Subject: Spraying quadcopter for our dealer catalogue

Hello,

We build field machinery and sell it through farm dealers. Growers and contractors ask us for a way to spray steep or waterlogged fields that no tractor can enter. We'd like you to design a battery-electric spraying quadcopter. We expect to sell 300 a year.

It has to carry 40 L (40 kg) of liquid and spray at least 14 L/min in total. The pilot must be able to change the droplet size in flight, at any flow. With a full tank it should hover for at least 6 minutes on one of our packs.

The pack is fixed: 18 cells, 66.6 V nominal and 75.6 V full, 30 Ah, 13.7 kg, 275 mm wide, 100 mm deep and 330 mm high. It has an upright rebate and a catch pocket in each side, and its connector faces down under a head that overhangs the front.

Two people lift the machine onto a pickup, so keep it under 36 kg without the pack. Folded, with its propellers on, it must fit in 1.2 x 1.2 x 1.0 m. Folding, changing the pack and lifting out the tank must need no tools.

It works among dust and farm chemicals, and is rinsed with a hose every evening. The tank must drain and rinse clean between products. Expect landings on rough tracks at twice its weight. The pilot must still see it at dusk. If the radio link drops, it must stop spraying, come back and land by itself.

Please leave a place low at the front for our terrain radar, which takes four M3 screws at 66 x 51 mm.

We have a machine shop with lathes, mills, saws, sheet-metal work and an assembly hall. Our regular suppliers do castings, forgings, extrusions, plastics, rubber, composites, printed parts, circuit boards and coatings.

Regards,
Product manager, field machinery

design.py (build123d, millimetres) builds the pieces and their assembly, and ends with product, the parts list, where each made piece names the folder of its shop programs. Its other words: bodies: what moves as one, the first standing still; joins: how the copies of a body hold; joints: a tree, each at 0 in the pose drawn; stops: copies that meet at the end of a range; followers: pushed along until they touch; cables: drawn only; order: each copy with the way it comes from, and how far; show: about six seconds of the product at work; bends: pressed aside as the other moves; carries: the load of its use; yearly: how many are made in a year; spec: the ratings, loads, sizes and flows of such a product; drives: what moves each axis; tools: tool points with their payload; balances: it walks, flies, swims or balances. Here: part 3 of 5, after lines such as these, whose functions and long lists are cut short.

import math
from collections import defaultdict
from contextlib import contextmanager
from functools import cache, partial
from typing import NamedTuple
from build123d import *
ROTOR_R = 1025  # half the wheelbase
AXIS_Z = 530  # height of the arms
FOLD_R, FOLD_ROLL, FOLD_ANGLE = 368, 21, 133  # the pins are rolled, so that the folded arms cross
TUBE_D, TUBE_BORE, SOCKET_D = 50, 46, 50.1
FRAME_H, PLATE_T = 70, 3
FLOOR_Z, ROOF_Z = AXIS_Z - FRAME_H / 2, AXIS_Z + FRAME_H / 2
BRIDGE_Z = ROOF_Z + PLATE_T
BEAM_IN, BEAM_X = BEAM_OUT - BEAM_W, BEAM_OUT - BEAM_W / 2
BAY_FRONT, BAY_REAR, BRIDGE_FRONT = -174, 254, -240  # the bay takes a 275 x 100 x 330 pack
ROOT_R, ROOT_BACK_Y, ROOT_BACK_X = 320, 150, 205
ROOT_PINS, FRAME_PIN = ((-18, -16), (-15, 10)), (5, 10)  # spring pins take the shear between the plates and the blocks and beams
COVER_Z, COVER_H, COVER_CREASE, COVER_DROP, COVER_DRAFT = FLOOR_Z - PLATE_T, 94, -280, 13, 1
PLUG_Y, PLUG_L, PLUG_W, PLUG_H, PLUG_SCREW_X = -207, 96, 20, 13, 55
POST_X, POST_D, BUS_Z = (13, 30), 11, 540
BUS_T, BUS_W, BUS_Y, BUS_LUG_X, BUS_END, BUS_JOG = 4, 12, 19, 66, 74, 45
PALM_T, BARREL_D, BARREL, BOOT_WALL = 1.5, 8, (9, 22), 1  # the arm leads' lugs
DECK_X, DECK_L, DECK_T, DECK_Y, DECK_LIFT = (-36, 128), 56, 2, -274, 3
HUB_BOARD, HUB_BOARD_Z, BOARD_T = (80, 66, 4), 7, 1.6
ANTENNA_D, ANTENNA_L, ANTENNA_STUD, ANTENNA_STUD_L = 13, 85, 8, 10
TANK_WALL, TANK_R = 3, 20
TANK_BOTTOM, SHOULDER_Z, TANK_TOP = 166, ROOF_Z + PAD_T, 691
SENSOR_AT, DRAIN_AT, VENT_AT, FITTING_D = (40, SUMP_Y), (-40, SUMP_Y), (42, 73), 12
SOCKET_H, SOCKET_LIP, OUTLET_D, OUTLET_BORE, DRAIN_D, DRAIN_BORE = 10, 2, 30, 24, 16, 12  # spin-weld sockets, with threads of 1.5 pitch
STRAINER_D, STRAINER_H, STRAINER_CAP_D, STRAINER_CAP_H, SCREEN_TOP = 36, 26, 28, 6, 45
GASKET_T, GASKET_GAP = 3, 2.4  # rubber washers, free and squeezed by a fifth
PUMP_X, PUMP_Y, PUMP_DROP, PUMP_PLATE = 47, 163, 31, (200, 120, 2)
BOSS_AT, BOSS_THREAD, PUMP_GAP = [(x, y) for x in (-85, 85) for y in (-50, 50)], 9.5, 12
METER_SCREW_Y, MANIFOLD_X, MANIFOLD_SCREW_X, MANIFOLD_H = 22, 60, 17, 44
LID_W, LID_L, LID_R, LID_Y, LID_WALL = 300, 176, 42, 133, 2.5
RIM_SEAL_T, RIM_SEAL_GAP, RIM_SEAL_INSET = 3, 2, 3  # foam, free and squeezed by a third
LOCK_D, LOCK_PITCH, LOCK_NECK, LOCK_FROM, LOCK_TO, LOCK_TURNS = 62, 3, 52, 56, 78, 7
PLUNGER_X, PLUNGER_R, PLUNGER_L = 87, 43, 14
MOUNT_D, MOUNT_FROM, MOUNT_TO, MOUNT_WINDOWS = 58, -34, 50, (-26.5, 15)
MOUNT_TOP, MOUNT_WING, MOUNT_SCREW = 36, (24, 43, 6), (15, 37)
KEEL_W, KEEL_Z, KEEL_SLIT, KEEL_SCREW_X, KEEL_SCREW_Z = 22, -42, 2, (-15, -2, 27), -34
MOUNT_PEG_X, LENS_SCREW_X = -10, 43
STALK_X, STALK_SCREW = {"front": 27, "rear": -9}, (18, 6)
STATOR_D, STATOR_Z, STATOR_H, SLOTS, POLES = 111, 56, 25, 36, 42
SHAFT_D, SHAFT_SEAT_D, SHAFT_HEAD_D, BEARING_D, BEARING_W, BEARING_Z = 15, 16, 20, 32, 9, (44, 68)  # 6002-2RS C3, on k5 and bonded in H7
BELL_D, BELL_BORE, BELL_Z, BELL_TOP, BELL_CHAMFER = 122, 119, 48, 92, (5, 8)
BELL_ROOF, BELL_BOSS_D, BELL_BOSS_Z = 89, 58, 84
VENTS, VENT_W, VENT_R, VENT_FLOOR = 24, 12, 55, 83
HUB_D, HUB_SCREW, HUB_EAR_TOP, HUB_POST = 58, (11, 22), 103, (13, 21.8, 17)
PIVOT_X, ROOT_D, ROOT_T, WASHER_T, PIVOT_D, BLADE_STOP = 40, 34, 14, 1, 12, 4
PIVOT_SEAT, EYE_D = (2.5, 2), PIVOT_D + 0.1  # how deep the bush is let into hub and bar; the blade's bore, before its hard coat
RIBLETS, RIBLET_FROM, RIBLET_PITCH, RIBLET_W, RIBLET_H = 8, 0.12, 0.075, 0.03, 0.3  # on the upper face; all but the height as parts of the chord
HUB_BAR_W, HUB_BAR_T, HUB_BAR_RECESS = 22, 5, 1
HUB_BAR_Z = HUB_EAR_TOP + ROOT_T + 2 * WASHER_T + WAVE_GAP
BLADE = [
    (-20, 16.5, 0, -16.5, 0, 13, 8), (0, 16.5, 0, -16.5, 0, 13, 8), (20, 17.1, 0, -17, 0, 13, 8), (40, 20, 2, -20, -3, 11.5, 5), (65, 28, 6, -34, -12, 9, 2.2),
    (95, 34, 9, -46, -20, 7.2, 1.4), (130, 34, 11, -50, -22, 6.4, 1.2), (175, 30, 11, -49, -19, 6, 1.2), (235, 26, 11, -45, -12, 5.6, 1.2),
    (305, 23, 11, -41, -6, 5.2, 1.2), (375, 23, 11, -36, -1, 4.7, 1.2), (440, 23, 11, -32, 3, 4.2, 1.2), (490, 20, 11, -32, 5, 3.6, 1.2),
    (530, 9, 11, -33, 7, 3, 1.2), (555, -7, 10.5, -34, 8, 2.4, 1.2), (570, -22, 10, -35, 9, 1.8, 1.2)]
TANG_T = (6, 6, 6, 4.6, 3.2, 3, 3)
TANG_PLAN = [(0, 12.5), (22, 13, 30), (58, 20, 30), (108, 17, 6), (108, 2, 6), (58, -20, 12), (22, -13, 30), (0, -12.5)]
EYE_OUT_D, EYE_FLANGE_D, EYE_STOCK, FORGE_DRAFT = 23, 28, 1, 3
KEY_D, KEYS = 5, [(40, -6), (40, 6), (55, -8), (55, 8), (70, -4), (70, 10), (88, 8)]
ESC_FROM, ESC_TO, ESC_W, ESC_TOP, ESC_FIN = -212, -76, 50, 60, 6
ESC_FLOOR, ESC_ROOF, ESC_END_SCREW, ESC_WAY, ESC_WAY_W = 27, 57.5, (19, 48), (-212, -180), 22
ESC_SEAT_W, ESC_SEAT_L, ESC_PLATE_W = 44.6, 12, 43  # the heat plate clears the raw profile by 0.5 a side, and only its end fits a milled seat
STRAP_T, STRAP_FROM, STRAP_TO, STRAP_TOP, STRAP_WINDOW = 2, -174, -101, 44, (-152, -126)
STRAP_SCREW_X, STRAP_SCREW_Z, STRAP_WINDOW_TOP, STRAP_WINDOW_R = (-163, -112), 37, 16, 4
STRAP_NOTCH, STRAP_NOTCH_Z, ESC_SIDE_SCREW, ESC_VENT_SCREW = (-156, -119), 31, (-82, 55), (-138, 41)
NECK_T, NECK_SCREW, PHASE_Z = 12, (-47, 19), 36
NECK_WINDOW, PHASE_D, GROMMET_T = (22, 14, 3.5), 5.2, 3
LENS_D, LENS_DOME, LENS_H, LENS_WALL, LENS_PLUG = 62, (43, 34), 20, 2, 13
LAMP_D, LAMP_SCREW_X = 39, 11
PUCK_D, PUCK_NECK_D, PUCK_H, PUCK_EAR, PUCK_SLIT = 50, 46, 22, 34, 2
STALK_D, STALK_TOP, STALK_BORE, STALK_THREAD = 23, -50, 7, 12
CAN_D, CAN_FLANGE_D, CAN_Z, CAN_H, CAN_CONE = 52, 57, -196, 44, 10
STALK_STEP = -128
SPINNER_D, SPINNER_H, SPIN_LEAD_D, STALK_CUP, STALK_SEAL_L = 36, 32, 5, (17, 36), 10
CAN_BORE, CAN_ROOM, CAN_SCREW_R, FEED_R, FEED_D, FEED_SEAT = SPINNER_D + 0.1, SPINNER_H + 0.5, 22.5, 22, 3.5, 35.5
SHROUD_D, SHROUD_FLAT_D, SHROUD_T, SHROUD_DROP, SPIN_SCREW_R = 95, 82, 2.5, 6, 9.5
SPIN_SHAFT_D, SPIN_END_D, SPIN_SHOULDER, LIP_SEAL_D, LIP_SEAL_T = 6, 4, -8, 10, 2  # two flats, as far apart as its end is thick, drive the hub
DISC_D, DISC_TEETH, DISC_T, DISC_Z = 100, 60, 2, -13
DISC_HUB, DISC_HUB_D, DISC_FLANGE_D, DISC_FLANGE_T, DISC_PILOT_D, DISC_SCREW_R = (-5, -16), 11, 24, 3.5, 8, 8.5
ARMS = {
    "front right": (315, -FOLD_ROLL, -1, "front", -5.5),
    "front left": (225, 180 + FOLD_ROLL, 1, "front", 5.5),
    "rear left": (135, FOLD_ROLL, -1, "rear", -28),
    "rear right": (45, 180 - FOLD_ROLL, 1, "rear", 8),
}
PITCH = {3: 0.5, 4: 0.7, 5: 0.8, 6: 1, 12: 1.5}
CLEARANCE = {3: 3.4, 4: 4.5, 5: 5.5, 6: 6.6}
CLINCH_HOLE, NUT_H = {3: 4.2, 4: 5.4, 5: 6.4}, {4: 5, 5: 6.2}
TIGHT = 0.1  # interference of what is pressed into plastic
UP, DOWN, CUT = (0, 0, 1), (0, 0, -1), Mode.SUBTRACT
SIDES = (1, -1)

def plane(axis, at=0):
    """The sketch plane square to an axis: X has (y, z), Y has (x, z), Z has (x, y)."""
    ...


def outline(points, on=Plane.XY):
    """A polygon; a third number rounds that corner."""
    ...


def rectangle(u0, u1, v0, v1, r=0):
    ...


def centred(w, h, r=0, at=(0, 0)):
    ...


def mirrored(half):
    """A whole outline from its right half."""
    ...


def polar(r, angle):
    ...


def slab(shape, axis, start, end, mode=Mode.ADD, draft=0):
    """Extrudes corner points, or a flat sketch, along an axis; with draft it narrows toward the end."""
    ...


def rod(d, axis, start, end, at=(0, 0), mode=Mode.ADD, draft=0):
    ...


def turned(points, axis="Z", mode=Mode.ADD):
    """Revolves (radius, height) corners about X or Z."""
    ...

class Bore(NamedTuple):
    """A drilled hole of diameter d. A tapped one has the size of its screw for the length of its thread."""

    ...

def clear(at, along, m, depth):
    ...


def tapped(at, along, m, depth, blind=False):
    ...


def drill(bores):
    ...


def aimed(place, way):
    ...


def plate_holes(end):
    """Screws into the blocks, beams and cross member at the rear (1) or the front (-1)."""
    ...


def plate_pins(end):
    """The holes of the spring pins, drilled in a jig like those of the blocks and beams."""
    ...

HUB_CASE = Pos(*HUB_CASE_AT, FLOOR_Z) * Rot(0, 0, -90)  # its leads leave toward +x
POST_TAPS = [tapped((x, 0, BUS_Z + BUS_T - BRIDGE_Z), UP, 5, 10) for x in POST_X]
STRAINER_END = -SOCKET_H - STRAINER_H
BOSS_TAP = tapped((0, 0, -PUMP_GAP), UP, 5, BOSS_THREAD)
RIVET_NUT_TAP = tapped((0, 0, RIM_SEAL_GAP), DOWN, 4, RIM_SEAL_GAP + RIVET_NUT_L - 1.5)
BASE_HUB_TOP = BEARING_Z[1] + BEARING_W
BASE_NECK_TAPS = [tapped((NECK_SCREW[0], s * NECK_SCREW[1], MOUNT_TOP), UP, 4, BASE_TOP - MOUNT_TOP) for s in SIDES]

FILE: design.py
def make_magnet_ring():
    r = BELL_BORE / 2 - 0.02
    with BuildPart() as ring:
        with BuildSketch():
            Circle(r)
            Circle(r - 1.5, mode=CUT)
            with PolarLocations(r - 2.3, POLES):
                Rectangle(2.3, 7)
        extrude(amount=STATOR_H + 2)
    return ring.part


BELL_SEAT = STATOR_Z + STATOR_H + 1
BELL_HUB_TAPS = [tapped((a * HUB_SCREW[0], b * HUB_SCREW[1], BELL_TOP), DOWN, 5, BELL_TOP - BELL_BOSS_Z) for a in SIDES for b in SIDES]
VENT = rectangle(VENT_R, BELL_D / 2 + 6, -VENT_W / 2, VENT_W / 2, 2.7)


def bell_profile():
    r, bore, (inward, down) = BELL_D / 2, BELL_BORE / 2, BELL_CHAMFER
    return [(SHAFT_SEAT_D / 2, BASE_HUB_TOP), (SHAFT_SEAT_D / 2, BELL_TOP), (r - inward, BELL_TOP), (r, BELL_TOP - down), (r, BELL_Z), (bore + 0.4, BELL_Z), (bore, BELL_Z + 0.4), (bore, BELL_SEAT),
            (bore - 1, BELL_SEAT), (bore - 1, BELL_ROOF - 4), (bore - 3.5, BELL_ROOF - 4), (bore - 3.5, BELL_ROOF), (BELL_BOSS_D / 2, BELL_ROOF), (BELL_BOSS_D / 2, BELL_BOSS_Z), (10.2, BELL_BOSS_Z), (10.2, BASE_HUB_TOP)]

def make_bell():
    """The rotor's cup: its vents throw the cooling air out. It is balanced with its magnets and shaft in."""
    with BuildSketch() as vents, PolarLocations(0, VENTS):
        add(outline(VENT))
    with BuildPart() as bell:
        turned(bell_profile())
        slab(vents.sketch, "Z", VENT_FLOOR, BELL_TOP, CUT)
        drill(BELL_HUB_TAPS)
    return bell.part


SHAFT_END = BEARING_Z[0] + 0.5  # short of the lower ring, so that the screw clamps rings and spacer against the bell
SHAFT_TAP = tapped((0, 0, SHAFT_END), UP, 6, 13, True)


def rotor_shaft_profile():
    r, seat, head, end = SHAFT_D / 2 + 0.003, SHAFT_SEAT_D / 2 + 0.02, SHAFT_HEAD_D / 2 - 0.02, SHAFT_END
    return [(0, end), (r - 0.6, end), (r, end + 0.6), (r, BASE_HUB_TOP + 0.3), (seat, BASE_HUB_TOP + 1.5), (seat, BELL_TOP), (head, BELL_TOP), (head, BELL_TOP + 2.5), (head - 0.5, BELL_TOP + 3), (0, BELL_TOP + 3)]


def make_rotor_shaft():
    """Its head takes the thrust and centres the hub."""
    with BuildPart() as shaft:
        turned(rotor_shaft_profile())
        drill([SHAFT_TAP])
    return shaft.part


HUB_FLANGE_TOP = BELL_TOP + 4
HUB_SCREW_HOLES = [clear((*b.at[:2], HUB_FLANGE_TOP), DOWN, 5, 4) for b in BELL_HUB_TAPS]
PIVOT_TAPS = [tapped((s * PIVOT_X, 0, HUB_EAR_TOP - PIVOT_SEAT[0]), DOWN, 6, HUB_EAR_TOP - PIVOT_SEAT[0] - BELL_TOP - 1) for s in SIDES]
HUB_BUSH_SEATS = [Bore((s * PIVOT_X, 0, HUB_EAR_TOP), DOWN, PIVOT_D, PIVOT_SEAT[0]) for s in SIDES]  # H7


def make_hub():
    inner, outer, half = HUB_POST
    with BuildPart() as hub:
        rod(HUB_D, "Z", BELL_TOP, HUB_FLANGE_TOP)
        with BuildSketch(plane("Z", BELL_TOP + 1)) as flange:
            Circle(HUB_D / 2)
            SlotCenterToCenter(2 * PIVOT_X, ROOT_D)
            fillet([v for v in flange.vertices() if abs(abs(v.Y) - ROOT_D / 2) < 0.01 and abs(v.X) < HUB_D / 2], 6.5)
        extrude(amount=HUB_FLANGE_TOP - BELL_TOP - 1)
        with BuildSketch(plane("Z", BELL_TOP + 1)):
            SlotCenterToCenter(2 * PIVOT_X, ROOT_D)
        extrude(amount=HUB_EAR_TOP - BELL_TOP - 1)
        for s in SIDES:
            slab(rectangle(s * inner, s * outer, -half, half), "Z", HUB_EAR_TOP, HUB_BAR_Z - 0.1)
        rod(SHAFT_HEAD_D, "Z", BELL_TOP, HUB_EAR_TOP, mode=CUT)
        drill(HUB_SCREW_HOLES + HUB_BUSH_SEATS + PIVOT_TAPS)
    return hub.part


HUB_BAR_HOLES = [clear((s * PIVOT_X, 0, HUB_BAR_T), DOWN, 6, HUB_BAR_T) for s in SIDES]
BAR_BUSH_SEATS = [Bore((s * PIVOT_X, 0, 0), UP, PIVOT_D, PIVOT_SEAT[1]) for s in SIDES]  # H7


def make_hub_bar():
    with BuildPart() as bar:
        with BuildSketch():
            SlotCenterToCenter(2 * PIVOT_X + 4, HUB_BAR_W)
        extrude(amount=HUB_BAR_T)
        with BuildSketch(plane("Z", HUB_BAR_T)):
            SlotCenterToCenter(2 * PIVOT_X, HUB_BAR_W - 8)
        extrude(amount=-HUB_BAR_RECESS, mode=CUT)
        drill(HUB_BAR_HOLES + BAR_BUSH_SEATS)
    return bar.part


def blade_bush_profile():
    r, h = PIVOT_D / 2 - 0.015, HUB_BAR_Z - HUB_EAR_TOP + sum(PIVOT_SEAT)  # the screw seats the bar on it, and the wave washer takes up the rest
    return [(3.1, 0), (r - 0.4, 0), (r, 0.4), (r, h - 0.4), (r - 0.4, h), (3.1, h)]


def make_blade_bush():
    """Let into hub and bar, it takes the blade's pull in double shear; the screw only clamps."""
    with BuildPart() as bush:
        turned(blade_bush_profile())
    return bush.part


def blade_curve(station, side):
    """Points from the leading to the trailing edge: the upper face (1), the lower (-1) or the camber line (0)."""
    x, y0, z0, y1, z1, thick, land = station
    foil = min(max((x - 20) / 75, 0), 1)  # the flat, blunt shank becomes an aerofoil
    points = []
    for t in (0, 0.04, 0.12, 0.28, 0.5, 0.72, 0.88, 0.96, 1):
        full = (1 - foil) * (1 - abs(2 * t - 1) ** 4) + foil * 2.6 * math.sqrt(t) * (1 - t)
        camber = foil * 0.14 * (y0 - y1) * t * (1 - t)
        points.append(Vector(x, y0 + (y1 - y0) * t, z0 + (z1 - z0) * t + camber + side * (land + (thick - land) * full) / 2))
    return points


def blade_section(station):
    upper, lower = Edge.make_spline(blade_curve(station, 1)), Edge.make_spline(blade_curve(station, -1)[::-1])
    high = RIBLET_H * min(max((station[0] - 20) / 110, 0.1), 1)  # the riblets fade into the shank
    ribbed = []
    for middle in (RIBLET_FROM + k * RIBLET_PITCH for k in range(RIBLETS)):
        crest = upper @ middle + (upper % middle).cross(Vector(1, 0, 0)) * high
        ribbed += [upper @ (middle - RIBLET_W / 2), crest, upper @ (middle + RIBLET_W / 2)]
    nose, tail = upper.trim(0, RIBLET_FROM - RIBLET_W / 2), upper.trim(middle + RIBLET_W / 2, 1)
    return Face(Wire([nose, *map(Edge.make_line, ribbed, ribbed[1:]), tail, Edge.make_line(upper @ 1, lower @ 0), lower, Edge.make_line(lower @ 1, upper @ 0)]))


def under_camber(station, drop=0):
    """The room below the camber line, or below a line that far under it."""
    line = [p - Vector(0, 0, drop) for p in blade_curve(station, 0)]
    (x, _, nose), (_, _, tail) = line[0], line[-1]
    corners = [line[-1], (x, -120, tail), (x, -120, -80), (x, 120, -80), (x, 120, nose), line[0]]
    return Face(Wire([Edge.make_spline(line), *[Edge.make_line(a, b) for a, b in zip(corners, corners[1:])]]))


def camber_band(station, thick):
    upper, lower = ([p + Vector(0, 0, s * thick / 2) for p in blade_curve(station, 0)[::s]] for s in SIDES)
    return Face(Wire([Edge.make_spline(upper), Edge.make_line(upper[-1], lower[0]), Edge.make_spline(lower), Edge.make_line(lower[-1], upper[0])]))


@cache
def blade_body(eye=EYE_D):
    """48 x 17.5 inch; the origin is its pivot. Its shank is still solid here; the room for the root insert, which carries the pull, is cut later."""
    r, h = ROOT_D / 2, ROOT_T / 2
    with BuildPart() as blade:
        loft([blade_section(station) for station in BLADE])
        revolve(outline([(r + 0.6, -1.4), (r + 0.6, 1.4), (r + 0.3, h), (2 * r, h), (2 * r, -h), (r + 0.3, -h)], Plane.YZ).faces(), Axis.Z, 180, mode=CUT)
        turned([(0, -h), (r - 3, -h), (r - 2.6, 0), (r - 3, h), (0, h)])  # the washers' seats
        rod(eye, "Z", -h, h, mode=CUT)
    return blade.part


KEY_HOLES = [Bore((x, y, ROOT_T / 2), DOWN, KEY_D, ROOT_T) for x, y in KEYS]
EYE_HOLE = Bore((0, 0, ROOT_T / 2), DOWN, EYE_D, ROOT_T)


@cache
def insert_forging(stock=EYE_STOCK):
    """The eye, and a tang that follows the blade's twist. The dies part along the tang's lower face."""
    r, f, t, h, lean = EYE_OUT_D / 2, EYE_FLANGE_D / 2, TANG_T[0] / 2, ROOT_T / 2 + stock, math.tan(math.radians(FORGE_DRAFT))
    face = r - (h - t) * lean
    with BuildPart() as forging:
        loft([camber_band(station, thick) for station, thick in zip(BLADE, TANG_T)])
        slab(TANG_PLAN, "Z", -10, 10, Mode.INTERSECT, draft=FORGE_DRAFT)
        turned([(0, -h), (face, -h), (r, -t - 0.3, 2), (f, -t - 0.3), (f - 2 * t * lean, t + 0.3), (r, t + 0.3, 2), (face, h), (0, h)])
    return forging.part


@cache
def make_anticlockwise_root_insert():
    """The blade is moulded round its eye and through its key holes. At 3000 rpm the eye takes 5.6 kN and 18 N m of flap with 150 MPa, the keys the pull with 20 MPa of shear."""
    with BuildPart() as insert:
        add(insert_forging())
        for s in SIDES:
            rod(EYE_FLANGE_D, "Z", s * ROOT_T / 2, s * ROOT_T, mode=CUT)
        drill([EYE_HOLE, *KEY_HOLES])
    return insert.part


def make_clockwise_root_insert():
    return mirror(make_anticlockwise_root_insert(), Plane.XZ)


@cache
def make_anticlockwise_blade():
    with BuildPart() as insert:
        add(insert_forging())
        drill(KEY_HOLES)
    with BuildPart() as blade:
        add(blade_body())
        add(insert.part, mode=CUT)
    return blade.part


def make_clockwise_blade():
    return mirror(make_anticlockwise_blade(), Plane.XZ)


ESC_EDGE = mirrored([(13, 21, 1), (ESC_W / 2, 26.5, 2), (ESC_W / 2, ESC_TOP, 2)])


def esc_section():
    w, (sy, sz) = ESC_W / 2, ESC_END_SCREW
    room = mirrored([(13.4, 23.4, 1.5), (w - 4, ESC_FLOOR, 1.5), (w - 4, sz - 3.5, 0.8), (sy - 3.2, sz - 3.5, 2), (sy - 3.2, sz + 3.5, 2), (w - 3, sz + 3.5, 0.8), (w - 3, ESC_ROOF, 1.5)])
    with BuildSketch() as section:
        add(outline(ESC_EDGE))
        with Locations((0, ESC_TOP + ESC_FIN / 2 - 1)), GridLocations(7, 1, 7, 1):
            RectangleRounded(2, ESC_FIN + 2, 0.8)
        add(outline([*room, (0, ESC_FLOOR + 3.4, ESC_FLOOR)]), mode=CUT)
        Circle(TUBE_D / 2, mode=CUT)
    return section.sketch


ESC_END_TAPS = [tapped((x, s * ESC_END_SCREW[0], ESC_END_SCREW[1]), (way, 0, 0), 3, 8, True) for x, way in ((ESC_FROM, 1), (ESC_TO, -1)) for s in SIDES]
STRAP_TAPS = [tapped((x, s * ESC_W / 2, STRAP_SCREW_Z), (0, -s, 0), 4, 4) for s in SIDES for x in STRAP_SCREW_X]
ESC_SIDE_HOLES = [clear((ESC_SIDE_SCREW[0], s * ESC_W / 2, ESC_SIDE_SCREW[1]), (0, -s, 0), 3, 3) for s in SIDES]


ESC_VENT_TAPS = [tapped((ESC_VENT_SCREW[0], s * ESC_W / 2, ESC_VENT_SCREW[1]), (0, -s, 0), 3, 4) for s in SIDES]
ESC_SEAT = rectangle(-ESC_SEAT_W / 2, ESC_SEAT_W / 2, ESC_ROOF - 6, ESC_ROOF, 1.6)


def make_controller_case():
    """A finned profile that saddles the tube. Its floor is notched from the end, so that the pod slides on and off past the leads and their plug."""
    with BuildPart() as case:
        slab(esc_section(), "X", ESC_FROM, ESC_TO)
        slab(rectangle(ESC_FROM - 10, ESC_WAY[1], -ESC_WAY_W / 2, ESC_WAY_W / 2, 5), "Z", 15, ESC_FLOOR + 1, CUT)
        slab(ESC_SEAT, "X", ESC_TO - ESC_SEAT_L, ESC_TO, CUT)
        drill(ESC_END_TAPS + STRAP_TAPS + ESC_SIDE_HOLES + ESC_VENT_TAPS)
    return case.part


ESC_MODULE, ESC_PLUG, ESC_PLUG_Z, ESC_PLUG_L, ESC_PLUG_IN = (-156, -82), (24, 11), 42, 14, 10
ESC_PLATE_TAPS = [tapped((b.at[0], math.copysign(ESC_SEAT_W / 2 - 0.05, b.at[1]), b.at[2]), b.along, 3, 6.5) for b in ESC_SIDE_HOLES]


def make_speed_controller():
    """Potted; its heat plate is bedded on the case's roof in heat-conducting adhesive, and screwed from both sides. Its socket faces the cap."""
    with BuildPart() as module:
        slab(rectangle(-15, 15, ESC_FLOOR + 3, ESC_ROOF), "X", *ESC_MODULE)
        for w, start in ((ESC_PLATE_W, ESC_MODULE[0]), (ESC_SEAT_W - 0.1, ESC_TO - ESC_SEAT_L)):
            slab(rectangle(-w / 2, w / 2, ESC_ROOF - 5.5, ESC_ROOF, 1.7), "X", start, ESC_TO - 1)
        slab(centred(*ESC_PLUG, 3, (0, ESC_PLUG_Z)), "X", ESC_MODULE[0], ESC_MODULE[0] + ESC_PLUG_IN, CUT)
        drill(ESC_PLATE_TAPS)
    return module.part


def make_power_plug():
    """Ends the arm's two power leads and its signal lead, so that the pod comes off without them."""
    with BuildPart() as plug:
        slab(centred(28, 14, 3, (0, ESC_PLUG_Z)), "X", ESC_MODULE[0] - ESC_PLUG_L, ESC_MODULE[0])
        slab(centred(*[size + TIGHT / 2 for size in ESC_PLUG], 3, (0, ESC_PLUG_Z)), "X", ESC_MODULE[0], ESC_MODULE[0] + ESC_PLUG_IN)
    return plug.part


def esc_end():
    """The case's outline, which follows the tube."""
    with BuildSketch() as end:
        add(outline(ESC_EDGE))
        Circle(TUBE_D / 2 + 0.2, mode=CUT)
    return end.sketch


def make_controller_cap():
    with BuildPart() as cap:
        slab(esc_end(), "Z", 0, STRAP_T)
        drill([clear((s * ESC_END_SCREW[0], ESC_END_SCREW[1], STRAP_T), DOWN, 3, STRAP_T) for s in SIDES])
    return cap.part


NECK_END_HOLES = [clear((ESC_TO + NECK_T, s * ESC_END_SCREW[0], ESC_END_SCREW[1]), (-1, 0, 0), 3, NECK_T) for s in SIDES]
NECK_SEATS = [Bore(b.at, b.along, 6, 4) for b in NECK_END_HOLES]
NECK_BASE_HOLES = [clear((*b.at[:2], MOUNT_TOP), DOWN, 4, 8) for b in BASE_NECK_TAPS]


def make_controller_neck():
    """Shuts the case, leads the phases out and ties the case to the motor base."""
    with BuildPart() as neck:
        slab(esc_end(), "X", ESC_TO, ESC_TO + NECK_T)
        for s in SIDES:
            slab(rectangle(s * 13, s * ESC_W / 2, MOUNT_TOP - 6, MOUNT_TOP), "X", ESC_TO + NECK_T, NECK_SCREW[0] + 6)
        slab(centred(*NECK_WINDOW, (0, PHASE_Z - 0.5)), "X", ESC_TO, ESC_TO + NECK_T, CUT)
        drill(NECK_END_HOLES + NECK_SEATS + NECK_BASE_HOLES)
    return neck.part


GROMMET_EDGE = centred(NECK_WINDOW[0] + 0.6, NECK_WINDOW[1] + 0.6, NECK_WINDOW[2] + 0.3, (0, -0.5))
GROMMET_WAY = mirrored([(1.8, -4.8, 0.8), (1.8, -PHASE_D / 2, 0.5), (8, -PHASE_D / 2, 2.5), (8, PHASE_D / 2, 2.5)])


def make_phase_grommet():
    """Grips the three phase leads, and the lamp's two below them, in the neck's window."""
    with BuildPart() as grommet:
        slab(GROMMET_EDGE, "Z", 0, GROMMET_T)
        slab(GROMMET_WAY, "Z", 0, GROMMET_T, CUT)
    return grommet.part


def make_controller_strap():
    r = TUBE_D / 2
    with BuildPart() as strap:
        with BuildSketch(plane("X", STRAP_FROM)):
            Circle(r + STRAP_T)
            add(outline(rectangle(-r - STRAP_T, r + STRAP_T, 0, STRAP_TOP)))
            Circle(r, mode=CUT)
            add(outline(rectangle(-r, r, 0, STRAP_TOP)), mode=CUT)
        extrude(amount=STRAP_TO - STRAP_FROM)
        slab(rectangle(*STRAP_WINDOW, -40, STRAP_WINDOW_TOP, STRAP_WINDOW_R), "Y", -40, 40, CUT)
        slab(rectangle(*STRAP_NOTCH, STRAP_NOTCH_Z, 2 * STRAP_TOP, STRAP_WINDOW_R), "Y", -40, 40, CUT)
        drill([clear((x, r + STRAP_T, STRAP_SCREW_Z), (0, -1, 0), 4, 2 * r + 2 * STRAP_T) for x in STRAP_SCREW_X])
    return strap.part


LENS_PILOTS = [Bore((0, s * TUBE_BORE / 2, LENS_SCREW_X - MOUNT_TO), (0, -s, 0), 3, 3) for s in SIDES]


def lens_moulding():
    (foot, crown), t, plug = LENS_DOME, LENS_WALL, TUBE_BORE / 2 - 0.1
    with BuildPart() as lens:
        turned([(0, LENS_H), (crown / 2, LENS_H, 3), (foot / 2 + 1, t + 0.5, 1), (LENS_D / 2, t + 0.5), (LENS_D / 2, 0), (plug, 0), (plug - 0.2, -LENS_PLUG), (0, -LENS_PLUG)])
        slab(rectangle(LENS_D / 2 - 4, 40, -11, 11, 4), "Z", 0, t + 0.5)
        rib = loft([outline(rectangle(crown / 2 - 1, r, -w, w), plane("Z", z)).face() for r, w, z in ((foot / 2 + 4, 0.85, t), (crown / 2 + 2.4, 0.6, LENS_H - 4))], mode=Mode.PRIVATE)
        with PolarLocations(0, 8, 22.5):
            add(rib)
        turned([(0, -LENS_PLUG), (plug - t, -LENS_PLUG), (plug - t - 0.3, 0), (crown / 2 - t + 0.3, LENS_H - t, 1), (0, LENS_H - t)], mode=CUT)
        for s in SIDES:
            rod(5.6, "Z", LENS_H - 1, 0, (s * LAMP_SCREW_X, 0), draft=1)
            rod(1.8, "Z", 0, 7, (s * LAMP_SCREW_X, 0), CUT)
    return lens.part


def make_lens():
    """z runs outward from the tube's end, x down."""
    with BuildPart() as lens:
        add(lens_moulding())
        drill(LENS_PILOTS)
    return lens.part


def make_lamp_board():
    with BuildPart() as board:
        rod(LAMP_D, "Z", 0, BOARD_T)
        drill([Bore((s * LAMP_SCREW_X, 0, BOARD_T), DOWN, 2.7, BOARD_T) for s in SIDES])
    return board.part


# ---------------------------------------------------------------- Atomizer

PUCK_Z, PUCK_EAR_W, PUCK_BOLT_X, PUCK_LEAD_Z, PUCK_WAY_Z = KEEL_Z - PUCK_H, 17, 29, KEEL_Z - 4, KEEL_Z - 8
PUCK_SCREW_HOLES = [clear((s * STALK_SCREW[0], STALK_SCREW[1], PUCK_Z), UP, 4, PUCK_H) for s in SIDES]
PUCK_SEATS = [Bore(b.at, b.along, 7.5, 10) for b in PUCK_SCREW_HOLES]
PUCK_BOLT_HOLES = [clear((PUCK_BOLT_X, -PUCK_EAR_W / 2, PUCK_Z + 7), (0, 1, 0), 4, 8), tapped((PUCK_BOLT_X, PUCK_EAR_W / 2, PUCK_Z + 7), (0, -1, 0), 4, 8)]


def make_stalk_clamp():
    with BuildPart() as clamp:
        with BuildSketch(plane("Z", PUCK_Z)) as ring:
            Circle(PUCK_D / 2)
            add(outline(rectangle(0, PUCK_EAR, -PUCK_EAR_W / 2, PUCK_EAR_W / 2, 2)))
            fillet([v for v in ring.vertices() if abs(Vector(v).length - PUCK_D / 2) < 0.01 and v.X > 1 and abs(v.Y) > 1], 4.5)
            Circle(STALK_D / 2 + 0.03, mode=CUT)
            add(outline(rectangle(0, 50, -PUCK_SLIT / 2, PUCK_SLIT / 2)), mode=CUT)
        extrude(amount=PUCK_H)
        turned(rectangle(PUCK_NECK_D / 2, PUCK_D, PUCK_WAY_Z, KEEL_Z), mode=CUT)
        slab(rectangle(-PUCK_D, 0, -6, 1), "Z", PUCK_WAY_Z, KEEL_Z, CUT)  # the motor lead's way
        drill(PUCK_SCREW_HOLES + PUCK_SEATS + PUCK_BOLT_HOLES)
    return clamp.part


CAN_TOP, STALK_TIP = CAN_Z + CAN_H, CAN_Z + CAN_ROOM


def stalk_profile():
    r, t, b, (cup, deep) = STALK_D / 2, STALK_THREAD / 2, STALK_BORE / 2, STALK_CUP
    return [(cup / 2, STALK_TOP), (r - 0.6, STALK_TOP), (r, STALK_TOP - 0.6), (r, -94), (10, -96), (9, STALK_STEP), (8, STALK_STEP - 0.6), (8, CAN_TOP), (t - 1.1, CAN_TOP), (t - 1.1, CAN_TOP - 3), (t, CAN_TOP - 3),
            (t, STALK_TIP + 1), (t - 1, STALK_TIP), (b, STALK_TIP), (b, STALK_TOP - deep), (cup / 2, STALK_TOP - deep)]


def make_stalk():
    with BuildPart() as stalk:
        turned(stalk_profile())
    return stalk.part


CAN_TAPS = [tapped((*polar(CAN_SCREW_R, a), 0), UP, 3, 7, True) for a in (60, 180, 300)]
FEED_HOLES = [Bore((FEED_R, 0, CAN_H), DOWN, 9.5, CAN_H - FEED_SEAT), tapped((FEED_R, 0, FEED_SEAT), DOWN, 5, 7, True), Bore((FEED_R, 0, 0), UP, FEED_D, FEED_SEAT - 9)]


def can_profile():
    r, f = CAN_D / 2, CAN_FLANGE_D / 2
    return [(CAN_BORE / 2, 0), (f, 0), (f, 6), (r, 8), (r, CAN_H - CAN_CONE), (11, CAN_H), (STALK_THREAD / 2, CAN_H), (STALK_THREAD / 2, CAN_ROOM), (CAN_BORE / 2, CAN_ROOM)]


def make_atomizer_can():
    """The motor slides into it on heat-sink paste; the liquid runs down a drilling in its wall, at +x, and cools it."""
    with BuildPart() as can:
        turned(can_profile())
        drill(CAN_TAPS + FEED_HOLES)
    return can.part


def make_shroud():
    f, r, t, seat, bore = SHROUD_FLAT_D / 2, SHROUD_D / 2, SHROUD_T, LIP_SEAL_D / 2 - TIGHT, SPIN_SHAFT_D / 2 + 0.5
    with BuildPart() as shroud:
        turned([(bore, -LIP_SEAL_T), (seat, -LIP_SEAL_T), (seat, 0), (f, 0), (r, -SHROUD_DROP), (r, -SHROUD_DROP - t), (r - 0.8, -SHROUD_DROP - t), (f - 1, -t), (6.5, -t), (6.1, -t - 1), (bore, -t - 1)])
        rod(6, "Z", -t, -t - 3, (FEED_R, 0))  # spout
        rod(3, "Z", 0, -t - 3, (FEED_R, 0), CUT)
        rod(6.6, "Z", 0, -0.8, (FEED_R, 0), CUT)  # seat of its O-ring
        drill([clear((*b.at[:2], 0), DOWN, 3, t) for b in CAN_TAPS] + [clear((0, s * SPIN_SCREW_R, 0), DOWN, 3, t) for s in SIDES])
    return shroud.part


def make_shaft_seal():
    """z = 0 is its back; the lip points down, toward the spray."""
    r, lip, t = LIP_SEAL_D / 2, SPIN_SHAFT_D / 2, LIP_SEAL_T
    with BuildPart() as seal:
        turned([(r, 0), (lip + 0.5, 0), (lip, -1.4), (lip, -1.7), (lip + 0.5, -1.8), (lip + 0.9, -0.7), (r - 0.7, -0.7), (r - 0.7, -t), (r, -t)])
    return seal.part


SPIN_TAPS = [tapped((0, s * SPIN_SCREW_R, 0), UP, 3, 4.5) for s in SIDES]


def make_atomizer_motor():
    bore = SPIN_SHAFT_D / 2 + 0.05
    with BuildPart() as motor:
        turned([(bore, 0), (SPINNER_D / 2, 0), (SPINNER_D / 2, SPINNER_H), (0, SPINNER_H), (0, 29), (bore, 29), (bore, 26.1), (11.5, 26.1), (11.5, 6.9), (bore, 6.9)])
        drill(SPIN_TAPS)
    return motor.part


SPIN_THREAD = (DISC_HUB[1] + 0.3, DISC_HUB[1] - NUT_H[4] - 1.5)


def make_atomizer_rotor():
    r, end, (start, tip) = SPIN_SHAFT_D / 2, SPIN_END_D / 2, SPIN_THREAD
    with BuildPart() as rotor:
        turned([(0, tip), (end, tip), (end, start), (end - 0.02, start), (end - 0.02, SPIN_SHOULDER), (r, SPIN_SHOULDER), (r, 7), (11, 7), (11, 26), (r, 26), (r, 28.9), (0, 28.9)])
        for s in SIDES:
            slab(rectangle(-r, r, s * end, s * 2 * r), "Z", SPIN_SHOULDER, DISC_HUB[0] + 0.5, CUT)
    return rotor.part


DISC_TAPS = [tapped((*polar(DISC_SCREW_R, a), DISC_Z), UP, 3, DISC_FLANGE_T) for a in (90, 210, 330)]


def disc_hub_profile():
    (top, bottom), bore, r, f, pilot, back = DISC_HUB, SPIN_END_D / 2, DISC_HUB_D / 2, DISC_FLANGE_D / 2, DISC_PILOT_D / 2, DISC_Z + DISC_FLANGE_T
    return [(bore, top), (r - 0.4, top), (r, top - 0.4), (r, back), (f, back), (f, DISC_Z), (pilot, DISC_Z), (pilot, bottom + 0.4), (pilot - 0.4, bottom), (bore, bottom)]


def make_disc_hub():
    """The nut clamps it against the shaft's shoulder, and its slot takes the shaft's flats: 40 MPa at the peak torque, were there no friction."""
    with BuildPart() as hub:
        turned(disc_hub_profile())
        slab(centred(DISC_FLANGE_D, SPIN_END_D + 0.1), "Z", SPIN_SHOULDER, DISC_HUB[0], CUT)
        drill(DISC_TAPS)
    return hub.part


DISC_FACE = [(DISC_PILOT_D / 2 + 0.05, DISC_Z), (26, DISC_Z), (DISC_D / 2, DISC_Z + 2)]  # it only ever turns upward, so the film stays on it as far as the teeth


def make_disc():
    """The liquid drops into its well, climbs the dish and tears off at the teeth."""
    with BuildSketch() as notches, PolarLocations(DISC_D / 2, DISC_TEETH, 180 / DISC_TEETH):
        Polygon((-2.2, -0.4), (0.5, -2.3), (0.5, 2.3), (-2.2, 0.4), align=None)
    with BuildPart() as disc:
        turned([*DISC_FACE, *[(r, z - DISC_T) for r, z in reversed(DISC_FACE)]])
        slab(notches.sketch, "Z", *DISC_HUB, CUT)
        drill([clear(b.at, DOWN, 3, DISC_T) for b in DISC_TAPS])
    return disc.part


BARB_H = 30


def make_drip_valve():
    """A hose barb with a check valve in it: each nozzle shuts by itself when its pump stops."""
    with BuildPart() as valve:
        turned([(1.5, -5), (2.5, -5), (2.5, 0), (4.5, 0), (4.5, 15), (3, 15), (3, BARB_H - 4), (3.4, BARB_H - 4), (2.7, BARB_H), (1.5, BARB_H)])
    return valve.part


def make_stalk_seal():
    """Shuts the stalk's mouth round the motor's lead; z = 0 is its top."""
    r, bore = STALK_CUP[0] / 2 + 1, SPIN_LEAD_D / 2 - 0.15
    with BuildPart() as seal:
        turned([(bore, 0), (r, 0), (r, 3 - STALK_SEAL_L), (r - 1.5, -STALK_SEAL_L), (bore, -STALK_SEAL_L)])
    return seal.part


def make_inline_plug():
    bore = SPIN_LEAD_D / 2 + 0.1
    with BuildPart() as plug:
        turned([(bore, -24), (3.6, -24), (4.8, -18), (4.8, -2), (3.8, -2), (3.8, 2), (6.2, 2, 0.8), (6.2, 12, 0.8), (4.6, 12), (3.4, 22), (bore, 22)], "X")
        for x in (14, 17, 20):  # the strain relief's grooves
            turned(rectangle(bore + 0.5, 6, x - 0.5, x + 0.5), "X", CUT)
    return plug.part


# ---------------------------------------------------------------- Standard parts


def make_screw(name):
    kind, size = SCREWS[name].split()
    d, length = (float(v) for v in size.lstrip("M").split("x"))
    r, tip = d / 2, min(0.12 * d, 0.6)
    shank = [(0, -length), (r - tip, -length), (r, tip - length), (r, 0)]
    if kind == "ISO4762":
        head, high = {3: 5.5, 4: 7, 5: 8.5, 6: 10}[d] / 2, d
        points = [*shank, (head, 0), (head, 0.9 * d), (head - 0.1 * d, d), (0, d)]
    elif kind == "ISO7380":
        head, high = {3: 5.7, 4: 7.6, 5: 9.5, 6: 10.5}[d] / 2, 0.55 * d
        points = [*shank, (head, 0), (head, 0.15 * high), (0.88 * head, 0.45 * high), (0.66 * head, 0.8 * high), (0.42 * head, high), (0, high)]
    elif kind == "TAPPING":
        head, high = 0.95 * d, 0.83 * d
        points = [(0, -length), (0.1 * d, -length), (r, 0.8 * d - length), (r, 0), (head, 0), (head, 0.58 * high), (0.65 * head, high), (0, high)]
    else:
        high, points = 0, [*shank, (0, 0)]
    with BuildPart() as screw:
        turned(points)
        with BuildSketch(plane("Z", high)):
            RegularPolygon(d * (0.4 if kind == "ISO4762" else 0.28), 6, major_radius=False)
        extrude(amount=-0.4 * d, mode=CUT)
    return screw.part


def make_lock_nut(d):
    (flats, hexagon), high = {4: (7, 3.2), 5: (8, 4.7)}[d], NUT_H[d]
    with BuildPart() as nut:
        with BuildSketch():
            RegularPolygon(flats / 2, 6, major_radius=False)
        extrude(amount=hexagon)
        rod(0.92 * flats, "Z", hexagon, high)
        rod(d, "Z", 0, high, mode=CUT)
    return nut.part


def make_clinch_nut(d):
    (body, high), shank = {3: (6.3, 1.5), 4: (7.9, 2), 5: (8.7, 2)}[d], CLINCH_HOLE[d] / 2
    with BuildPart() as nut:
        turned([(d / 2, -0.9), (shank, -0.9), (shank, 0), (body / 2, 0), (body / 2, high), (d / 2, high)])
    return nut.part


def make_ring(bore, d, h):
    """A washer, spacer or band."""
    with BuildPart() as ring:
        turned(rectangle(bore / 2, d / 2, 0, h))
    return ring.part


def make_dowel(d, length):
    with BuildPart() as dowel:
        rod(d, "Z", 0, length)
        chamfer(dowel.edges().filter_by(GeomType.CIRCLE), 0.3)
    return dowel.part


def make_o_ring(bore, cord):
    with BuildPart() as ring:
        Torus((bore + cord) / 2, cord / 2)
    return ring.part


def make_bearing_outer():
    with BuildPart() as ring:
        turned([(10.3, 0.3), (13.5, 0.3), (13.5, 0), (BEARING_D / 2, 0), (BEARING_D / 2, BEARING_W), (13.5, BEARING_W), (13.5, BEARING_W - 0.3), (10.3, BEARING_W - 0.3)])
    return ring.part


def make_e_clip():
    with BuildPart() as clip:
        turned(rectangle(3, 6, 0, 0.7))
        slab([(0, -2.55), (3, -2.55), (7, -4), (7, 4), (3, 2.55), (0, 2.55)], "Z", 0, 0.7, CUT)
    return clip.part


# ---------------------------------------------------------------- What is made and what is bought

SCREWS = {  # those that go into tapped metal are set with thread locker
    "Cap screw M3x12": "ISO4762 M3x12", "Cap screw M4x12": "ISO4762 M4x12", "Cap screw M4x20": "ISO4762 M4x20",
    "Cap screw M5x12": "ISO4762 M5x12", "Cap screw M5x16": "ISO4762 M5x16", "Cap screw M5x20": "ISO4762 M5x20", "Cap screw M5x40": "ISO4762 M5x40", "Cap screw M6x30": "ISO4762 M6x30",
    "Button screw M3x5": "ISO7380 M3x5", "Button screw M3x6": "ISO7380 M3x6", "Button screw M3x8": "ISO7380 M3x8", "Button screw M3x22": "ISO7380 M3x22",
    "Button screw M4x6": "ISO7380 M4x6", "Button screw M4x8": "ISO7380 M4x8", "Button screw M4x12": "ISO7380 M4x12", "Button screw M4x16": "ISO7380 M4x16", "Button screw M4x20": "ISO7380 M4x20", "Button screw M4x30": "ISO7380 M4x30",
    "Button screw M5x10": "ISO7380 M5x10", "Button screw M5x12": "ISO7380 M5x12", "Button screw M6x12": "ISO7380 M6x12", "Hub screw": "ISO7380 M5x12", "Tube peg": "ISO4026 M5x6",
    "Vent screw": "ISO4026 M3x4", "Cap screw M5x10": "ISO4762 M5x10", "Case screw": "TAPPING 2.9x9.5", "Lamp screw": "TAPPING 2.2x6.5"}
AL, PROFILE, SHEET, NYLON, STAINLESS, LAMINATE = "aluminium 6061-T6", "aluminium 6063-T6", "aluminium 5052-H32", "PA6-GF30", "stainless steel 303", "phenolic laminate"
BLACK, PAINT, PLASTIC, CARBON, RUBBER, BRIGHT = "#1b1e26 anodised", "#1b1e26 paint", "#1c1d21 plastic", "#2e3036 plastic", "black rubber", "stainless steel"


def threads(bores):
    return [{"male": False, "d": b.tap, "pitch": PITCH[b.tap], "from": list(b.at), "to": list(Vector(b.at) + Vector(b.along) * b.thread)} for b in bores]


def thread(male, d, pitch, start, end):
    return [{"male": male, "d": d, "pitch": pitch, "from": start, "to": end}]


def socket_thread(male, d):
    return thread(male, d, 1.5, [0, 0, -SOCKET_H], [0, 0, -SOCKET_LIP])


def cap_thread(male):
    return thread(male, STRAINER_CAP_D, 1.5, [0, 0, STRAINER_END], [0, 0, STRAINER_END + STRAINER_CAP_H])

MADE = {
    "Right side beam": (PROFILE, BLACK), "Left side beam": (PROFILE, BLACK), "Beam plug": ("foam", RUBBER), "Cross member": (PROFILE, BLACK), "Top plate": (AL, BLACK), "Belly plate": (AL, BLACK), "Rear plate": (AL, BLACK),
    "Right corner block": (AL, BLACK), "Left corner block": (AL, BLACK), "Cradle": (NYLON, PLASTIC), "Right battery guide": ("PA6", PLASTIC), "Left battery guide": ("PA6", PLASTIC),
    "Battery tray": (SHEET, BLACK), "Tank pad": ("rubber EPDM", RUBBER), "Socket seal": ("foam", RUBBER), "Cover": ("ASA", "#ee1c1c plastic"), "Bezel": (SHEET, BLACK), "Bezel seal": ("foam", RUBBER),
    "Bus bar": ("copper", "orange paint"), "Plus bus bar": ("copper", "orange paint"),
    "Hub case": ("PC V0", PLASTIC), "Hub lid": (LAMINATE, CARBON), "Hub gasket": ("foam", RUBBER), "Entry seal": ("foam", RUBBER),
    "Deck": (LAMINATE, CARBON), "Radar plate": (LAMINATE, "#3c3d42 plastic"),
    "Hub board": ("FR4", "green plastic"), "Skid": (AL, BLACK), "Leg socket": (AL, BLACK), "Leg clamp": (AL, BLACK), "Crossbar": (PROFILE, BLACK),
    "Crossbar end": (AL, BLACK), "Radar clamp": (AL, BLACK), "Tank": ("HDPE", "#f4f4ee plastic"), "Rim seal": ("foam", RUBBER), "Rim": ("PP-GF30", PLASTIC),
    "Lid": ("PP", "#182433 plastic"), "Lid seal": ("foam", RUBBER), "Latch": ("PA12", PLASTIC), "Pump plate": (SHEET, BLACK), "Fill sieve": ("PP", PLASTIC),
    "Hinge root": (AL, BLACK), "Hinge socket": (AL, BLACK), "Lock sleeve": (AL, BLACK), "Hinge pin": (STAINLESS, BRIGHT), "Bellmouth": ("PA6", PLASTIC),
    "Motor mount": (AL, BLACK), "Motor base": (AL, BLACK), "Bell": (AL, BLACK), "Rotor shaft": (STAINLESS, BRIGHT), "Hub": ("aluminium 7075-T6", BLACK),
    "Hub bar": ("aluminium 7075-T6", BLACK), "Blade bush": (STAINLESS, BRIGHT),
    "Anticlockwise blade": (NYLON, "#1d2a42 plastic"), "Clockwise blade": (NYLON, "#1d2a42 plastic"),
    "Anticlockwise root insert": ("aluminium 7075-T6", BLACK), "Clockwise root insert": ("aluminium 7075-T6", BLACK),
    "Controller case": (PROFILE, BLACK), "Controller cap": (SHEET, BLACK), "Controller neck": (AL, BLACK), "Controller strap": (SHEET, BLACK), "Phase grommet": ("rubber EPDM", RUBBER),
    "Lens": ("PC", "clear"), "Lamp board": ("FR4", "white plastic"), "Stalk clamp": (AL, BLACK), "Stalk": (AL, BLACK), "Atomizer can": (AL, BLACK),
    "Shroud": (NYLON, PLASTIC), "Disc hub": (AL, BLACK), "Disc": ("acetal (POM)", "#1f2836 plastic")}
MOTOR, SPINNER = "frameless outer-rotor motor 111 x 25, 60 rpm/V, 3.7 kW, 6.2 kW peak", "sealed brushless motor 36 x 32 with CAN driver, 50-80 V, 350 W in and 280 W out, input limited to 6.5 A"
PUMP, SOCKET = "brushless motor with CAN driver and diaphragm pump head, 50-80 V, 140 W in and 110 W out, 8 L/min", "sealed blade battery socket with 6 data pins, 100 V 250 A (450 A peak), anti-spark"
BOLT, PLUNGER = "flanged spring bolt 10 x 10 with bevel, knob and rest position, stroke 10, 12 N", "ball plunger M6 x 14 with locking patch, ball 3.5, 19 to 28 N"
COCK = "drain cock M16 x 1.5 with O-ring and a barb for 12 hose, quarter turn, held by its seals"
BOUGHT = {  # name: what is ordered, material, finish, grams
    "Arm tube": ("carbon tube 50 x 46 x 697, cut and drilled", "carbon fibre", CARBON, 320), "Stator": (MOTOR, "steel", "copper", 900), "Magnet ring": (MOTOR, "steel", "nickel", 227),
    "Speed controller": ("potted FOC speed controller, 18S 150 A, with 12 V lamp output", "aluminium", PLASTIC, 150),
    "Power plug": ("keyed plug, 2 poles of 120 A and 3 for signals", "PA6", "#e0b020 plastic", 14),
    "Atomizer motor": (SPINNER, "steel", PAINT, 85), "Atomizer rotor": (SPINNER, "stainless steel", BRIGHT, 39), "Pump": (PUMP, "PP", PLASTIC, 300), "Pump rotor": (PUMP, "steel", BRIGHT, 110),
    "Battery socket": (SOCKET, "PBT-GF30 V0", PLASTIC, 35), "Socket contact": (SOCKET, "copper", "copper", 70), "Cable lug": ("tube lug 10 mm2 M5", "copper", "tin", 6),
    "Lug boot": ("insulating boot for two 10 mm2 lugs", "silicone", RUBBER, 3), "Access plug": ("blanking grommet 32 for 3 sheet", "rubber EPDM", RUBBER, 3.5),
    "Feed lug": ("tube lug 4 mm2 M5, angled 90", "copper", "tin", 3), "Edge trim": ("edge trim for 1.6 sheet, 207 long", "rubber EPDM", RUBBER, 2),
    "Lead grommet": ("cable grommet 5 for an 8 hole", "rubber EPDM", RUBBER, 0.4), "Hose saddle": ("screw-on stand-off saddle for an 8 hose", "PA6", PLASTIC, 4),
    "Bolt case": (BOLT, "aluminium", BLACK, 17), "Spring bolt": (BOLT, "stainless steel", BRIGHT, 22),
    "Plunger": (PLUNGER, "stainless steel", BRIGHT, 2), "Plunger ball": (PLUNGER, "stainless steel", BRIGHT, 0.2),
    "Frame pin": ("spring pin ISO 8752 5 x 10", "stainless steel", "blackened steel", 0.9), "Clocking pin": ("spring pin ISO 8752 3 x 8", "stainless steel", BRIGHT, 0.3),
    "Jaw pad": ("D bumper 12 x 12, 40 Shore A, 12 long", "rubber EPDM", RUBBER, 1.8), "Cover seal": ("self-adhesive closed-cell tape 3 x 1.5, 540 long", "foam", RUBBER, 0.4),
    "Skirt seal": ("self-adhesive closed-cell tape 3 x 3, 415 long", "foam", RUBBER, 0.6),
    "Fuse box": ("sealed fuse box with a 40 A and a 3 A fuse, 125 V DC, breaking 10 kA", "PBT", PLASTIC, 45),
    "Flight controller": ("sealed flight controller with IMU, barometer, isolated CAN port, return-to-home fail-safe and geofence, 5 V 3 W", "aluminium", "#3a4350 paint", 90),
    "Radio antenna": ("sealed dipole antenna 2.4 GHz 3 dBi on an M8 x 1 stud, with coax and SMA plug", "TPE", RUBBER, 14), "Antenna nut": ("thin nut M8 x 1", "brass", "nickel", 2),
    "Power module": ("potted power module 20-90 V to 5 V and 12 V, 3 A, with voltage sense", "aluminium", BLACK, 40), "Receiver": ("sealed radio and video link 2.4 GHz with camera port and two SMA sockets, 12 V 6 W", "ABS", PLASTIC, 55),
    "Satellite antenna": ("sealed GNSS receiver and compass on a mast, 5 V", "ABS", PLASTIC, 50), "Camera": ("camera and lamp unit, 12 V 5 W", "aluminium", "#d8d6cf plastic", 60),
    "Outlet": ("spin-weld socket M30 x 1.5", "HDPE", "#f4f4ee plastic", 5), "Drain socket": ("spin-weld socket M16 x 1.5", "HDPE", "#f4f4ee plastic", 2),
    "Strainer head": ("strainer head M30 x 1.5, swivelling, with O-ring and two 12 mm push-in ports", "PP", PLASTIC, 22),
    "Strainer cap": ("strainer cap M28 x 1.5 with O-ring and 50 mesh screen", "PP", PLASTIC, 12), "Drain cock": (COCK, "PP", PLASTIC, 8), "Drain lever": (COCK, "PP", PLASTIC, 3),
    "Level sensor": ("liquid level sensor M12, 5 V", "PP", PLASTIC, 12), "Vent": ("splash-proof tank breather M12", "PP", PLASTIC, 3), "Fitting nut": ("bulkhead nut M12 x 1.5", "PP", PLASTIC, 1),
    "Tank boss": ("spin-weld boss 22 x 12 with a blind M5 insert", "HDPE", "#f4f4ee plastic", 4), "Rivet nut": ("closed-end rivet nut M4 for plastics, 9 x 2 head", "stainless steel", BRIGHT, 2.5),
    "Fitting gasket": ("sealing washer 12 x 20 x 3", "rubber EPDM", RUBBER, 0.7),
    "Lid pin": ("grooved pin ISO 8740 3 x 45", "stainless steel", BRIGHT, 2.5), "Latch pin": ("grooved pin ISO 8740 3 x 50", "stainless steel", BRIGHT, 2.8),
    "Drip valve": ("anti-drip check valve, M5 with sealing coat to a barb for 8 x 6 hose, opens at 0.3 bar", "stainless steel", PAINT, 8), "Shaft seal": ("rotary shaft lip seal 6 x 10 x 2", "rubber FKM", RUBBER, 0.2),
    "Flow meter": ("two-channel flow meter 1-10 L/min with an input for the level sensor, 5 V", "PP", PLASTIC, 70), "Manifold": ("push-in manifold 10 to 2 x 8", "PBT", PLASTIC, 20),
    "Front sleeve": ("skid sleeve 25 x 42 x 220", "foam", "#33353a rubber", 35), "Rear sleeve": ("skid sleeve 25 x 42 x 230", "foam", "#33353a rubber", 36),
    "Skid ring": ("buffer ring 25 x 30 x 14", "rubber", RUBBER, 4), "Hose clip": ("hose clip for a 50 tube and an 8 hose", "PA6", PLASTIC, 4),
    "Stalk seal": ("cable sealing bush 4.7 x 19 x 10", "rubber EPDM", RUBBER, 3), "Inline plug": ("sealed in-line plug and socket, 4 poles of 10 A, keyed", "PA6", PLASTIC, 8),
    "Conduit bush": ("slit sealing bush 20 x 44 x 5 for NW17 conduit", "rubber EPDM", RUBBER, 6),
    "Hinge bush": ("flanged polymer bush 8 x 10 x 12", "acetal (POM)", "#6b6b66 plastic", 1), "Blade washer": ("thrust washer 12.2 x 30 x 1", "PA6", PLASTIC, 0.7),
    "Wave washer": ("wave washer 12.4 x 18 x 0.3, three waves, 1.5 high when free", "stainless steel", BRIGHT, 0.3),
    "Latch spring": ("wave washer 3.2 x 7 x 0.1, three waves, 1.3 high when free, 8 N at 0.7", "stainless steel", BRIGHT, 0.05),
    "Bearing spacer": ("ground spacer sleeve 15.2 x 19 x 15", "stainless steel", BRIGHT, 12),
    "Shaft washer": ("large washer DIN 9021 6.4 x 18 x 1.6", "stainless steel", BRIGHT, 3), "Deck spacer": ("spacer 3.2 x 7 x 3", "PA6", "white plastic", 0.2)}
STANDARD = {"Bearing outer ring": "BEARING 6002", "Bearing inner ring": "BEARING 6002", "Pin clip": "DIN6799 6",
            "Clinch nut M3": "CLINCH M3", "Clinch nut M4": "CLINCH M4", "Clinch nut M5": "CLINCH M5",
            "Lock nut M4": "ISO10511 M4", "Lock nut M5": "ISO7040 M5", "Feed seal": "ORING 4x1", **SCREWS}
THREADS = {
    "Hinge socket": thread(True, LOCK_D, LOCK_PITCH, [LOCK_FROM, 0, 0], [LOCK_TO, 0, 0]), "Lock sleeve": thread(False, LOCK_D, LOCK_PITCH, [LOCK_FROM, 0, 0], [LOCK_TO - 2, 0, 0]),
    "Stalk": thread(True, STALK_THREAD, PITCH[12], [0, 0, CAN_TOP - 3], [0, 0, STALK_TIP]), "Atomizer can": thread(False, STALK_THREAD, PITCH[12], [0, 0, CAN_ROOM], [0, 0, CAN_H]),
    "Socket contact": threads(POST_TAPS), "Speed controller": threads(ESC_PLATE_TAPS), "Atomizer motor": threads(SPIN_TAPS), "Atomizer rotor": thread(True, SPIN_END_D, PITCH[4], *[[0, 0, z] for z in SPIN_THREAD]),
    "Outlet": socket_thread(False, OUTLET_D), "Drain socket": socket_thread(False, DRAIN_D), "Drain cock": socket_thread(True, DRAIN_D),
    "Strainer head": socket_thread(True, OUTLET_D) + cap_thread(False), "Strainer cap": cap_thread(True),
    "Radio antenna": thread(True, ANTENNA_STUD, 1, [0, 0, 0], [0, 0, ANTENNA_STUD_L]), "Antenna nut": thread(False, ANTENNA_STUD, 1, [0, 0, 0], [0, 0, 4]),
    "Level sensor": thread(True, FITTING_D, 1.5, [0, 0, TANK_WALL], [0, 0, -10]), "Vent": thread(True, FITTING_D, 1.5, [0, 0, -GASKET_T], [0, 0, -18]),
    "Fitting nut": thread(False, FITTING_D, 1.5, [0, 0, 0], [0, 0, 6]), "Tank boss": threads([BOSS_TAP]), "Rivet nut": threads([RIVET_NUT_TAP]),
    "Drip valve": thread(True, 5, 0.8, [0, 0, 0], [0, 0, -5]), "Plunger": thread(True, 6, 1, [0, 0, 0], [0, 0, -PLUNGER_L])}


def pieces():
    listed = {name: {"folder": name.lower().replace(" ", "_"), "material": material, "finish": finish} for name, (material, finish) in MADE.items()}
    listed |= {name: {"bought": what, "material": material, "finish": finish, "grams": grams} for name, (what, material, finish, grams) in BOUGHT.items()}
    listed |= {name: {"bought": what, **({} if what.startswith(("BEARING", "ORING")) else {"finish": BRIGHT})} for name, what in STANDARD.items()}
    listed["Hub screw"]["finish"] = "blackened steel"
    for name, cut in THREADS.items():
        listed[name]["threads"] = cut
    return listed


# ---------------------------------------------------------------- Assembly, in the order of the work

places, bodies = defaultdict(list), defaultdict(list, frame=[])
joins, joints, stops, followers, bends, drives, cables = ([] for _ in range(7))
benches = [[]]


def way_in(way, travel):
    return {"path": [list(move) for move in way]} if isinstance(way, list) else {"from": list(way), "travel": travel} if way else {}


def lay(piece, where, body="frame"):
    """Places copies of a piece, and gives their names."""
    names = []
    for place in where if isinstance(where, list) else [where]:
        places[piece].append(place)
        names.append(f"{piece}-{len(places[piece])}")
    bodies[body] += names
    return names


def step(names, way=None, travel=0, **how):
    benches[-1].append({"put": names, **way_in(way, travel), **how})
    return names[0] if len(names) == 1 else names


def put(piece, where, way=None, travel=0, body="frame", **how):
    return step(lay(piece, where, body), way, travel, **how)


@contextmanager
def aside(name, way, travel=0):
    """What is put inside is built on a bench of its own, and comes in as one."""
    benches.append([])
    yield
    steps = benches.pop()
    benches[-1].append({"group": name, "steps": steps})
    step([f"@{name}"], way, travel)


def seats(frame, bores, grip=0):
    """Where the head of each bore's screw bears, grip above its mouth."""
    return [frame * Plane(Vector(b.at) - Vector(b.along) * grip, z_dir=-Vector(b.along)).location for b in bores]


def far_seats(frame, bores, beyond=0):
    """Where a nut bears at each bore's far end."""
    return [frame * Plane(Vector(b.at) + Vector(b.along) * (b.depth + beyond), z_dir=b.along).location for b in bores]


def fasten(piece, where, body="frame"):
    """Drives screws or nuts home, those of one direction in one step."""
    ways = defaultdict(list)
    for place in where:
        ways[tuple(round(v, 5) + 0.0 for v in aimed(place, UP))].append(place)
    travel = float(SCREWS[piece].rpartition("x")[2]) + 2 if piece in SCREWS else 10
    for way, some in ways.items():
        put(piece, some, way, travel, body)


def join(a, b, how):
    joins.extend([one, b, how] for one in (a if isinstance(a, list) else [a]))


def joint(name, on, moves, frame, axis=UP, kind="hinge", **more):
    joints.append({"name": name, "type": kind, "on": on, "moves": moves, "at": list(frame.position), "axis": list(aimed(frame, axis)), **more})


def stop(name, at, *between):
    stops.append({"joint": name, "at": at, "between": list(between)})


def arm_frame(arm):
    return Pos(0, 0, AXIS_Z) * Rot(0, 0, ARMS[arm][0])


def fold_frame(arm):
    return arm_frame(arm) * Pos(FOLD_R, 0, 0) * Rot(ARMS[arm][1], 0, 0)


def pod_frame(arm):
    return arm_frame(arm) * Pos(ROTOR_R, 0, 0)


def hose_side(arm):
    return 1 if arm == "front left" else -1


def can_frame(arm):
    return pod_frame(arm) * Pos(STALK_X[ARMS[arm][3]], 0, CAN_Z) * Rot(0, 0, 90 * hose_side(arm))


def block_frame(arm):
    return arm_frame(arm) * Pos(ROOT_R, 0, 0) * Rot(180 * (ARMS[arm][3] == "front"), 0, 0)


BELLY, ROOF, DECK = Pos(0, 0, COVER_Z), Pos(0, 0, ROOF_Z), Pos(0, DECK_Y, FLOOR_Z + DECK_LIFT)
BOARD = HUB_CASE * Pos(0, 0, HUB_BOARD_Z)
BEAMS = [Pos(s * BEAM_X, 0, AXIS_Z) * Rot(0, 90 - 90 * s, 0) for s in SIDES]
BUS_BARS = {1: Pos(0, PLUG_Y, BUS_Z), -1: Pos(0, PLUG_Y, BUS_Z) * Rot(0, 0, 180)}  # plus, minus
LUG_Y, LUG_Z = {1: PLUG_Y, -1: PLUG_Y - BUS_Y}, BUS_Z - PALM_T
PUMP_PLATE_AT = Pos(0, PUMP_Y, TANK_BOTTOM - PUMP_GAP - PUMP_PLATE[2])
PUMPS = {"right": PUMP_PLATE_AT * Pos(PUMP_X, 0, -PUMP_DROP), "left": PUMP_PLATE_AT * Pos(-PUMP_X, 0, -PUMP_DROP)}
LID = Pos(0, LID_Y, TANK_TOP + RIM_SEAL_GAP)
MODULES = {  # where on the deck, size, plugs
    "Flight controller": ((14, 0), (70, 48, 22), [(x, y) for x in (-24, -12, 0, 12, 24) for y in (-24, 24)]),
    "Receiver": ((98, 14), (56, 28, 14), [(-28, 9), (-28, 0), (-28, -9), (14, 14), (-2, 14)]),  # flight controller, camera, 12 V, two SMA
    "Power module": ((90, -15), (40, 24, 14), [(-20, -5), (20, 0), (-20, 5)])}  # 5 V, supply, 12 V
MAST = Pos(-MANIFOLD_X, BAY_REAR + 31, BRIDGE_Z)
blocks, cradles = {}, {}


def plate_screws(frame, end, below):
    """The screws of one plate; under the beams, those of the leg sockets serve."""
    holes = [b._replace(at=(*b.at[:2], 0), along=UP) if below else b for b in plate_holes(end)]
    on_beam = [b for b in holes if abs(b.at[0]) == BEAM_X]
    fasten("Button screw M5x10", seats(frame, [b for b in holes if b.d == CLEARANCE[5] and b not in on_beam]))
    fasten("Button screw M4x8", seats(frame, [b for b in holes if b.d == CLEARANCE[4]]))
    if not below:
        fasten("Button screw M5x10", seats(frame, on_beam))


def pin_plate(frame, end, plate, below):
    """The lower pins stand up from their plate and locate what is set on it; the upper ones are driven in flush."""
    z = 0 if below else PLATE_T - FRAME_PIN[1]
    join(put("Frame pin", [frame * Pos(*b.at[:2], z) for b in plate_pins(end)], UP, 12), plate, "press")
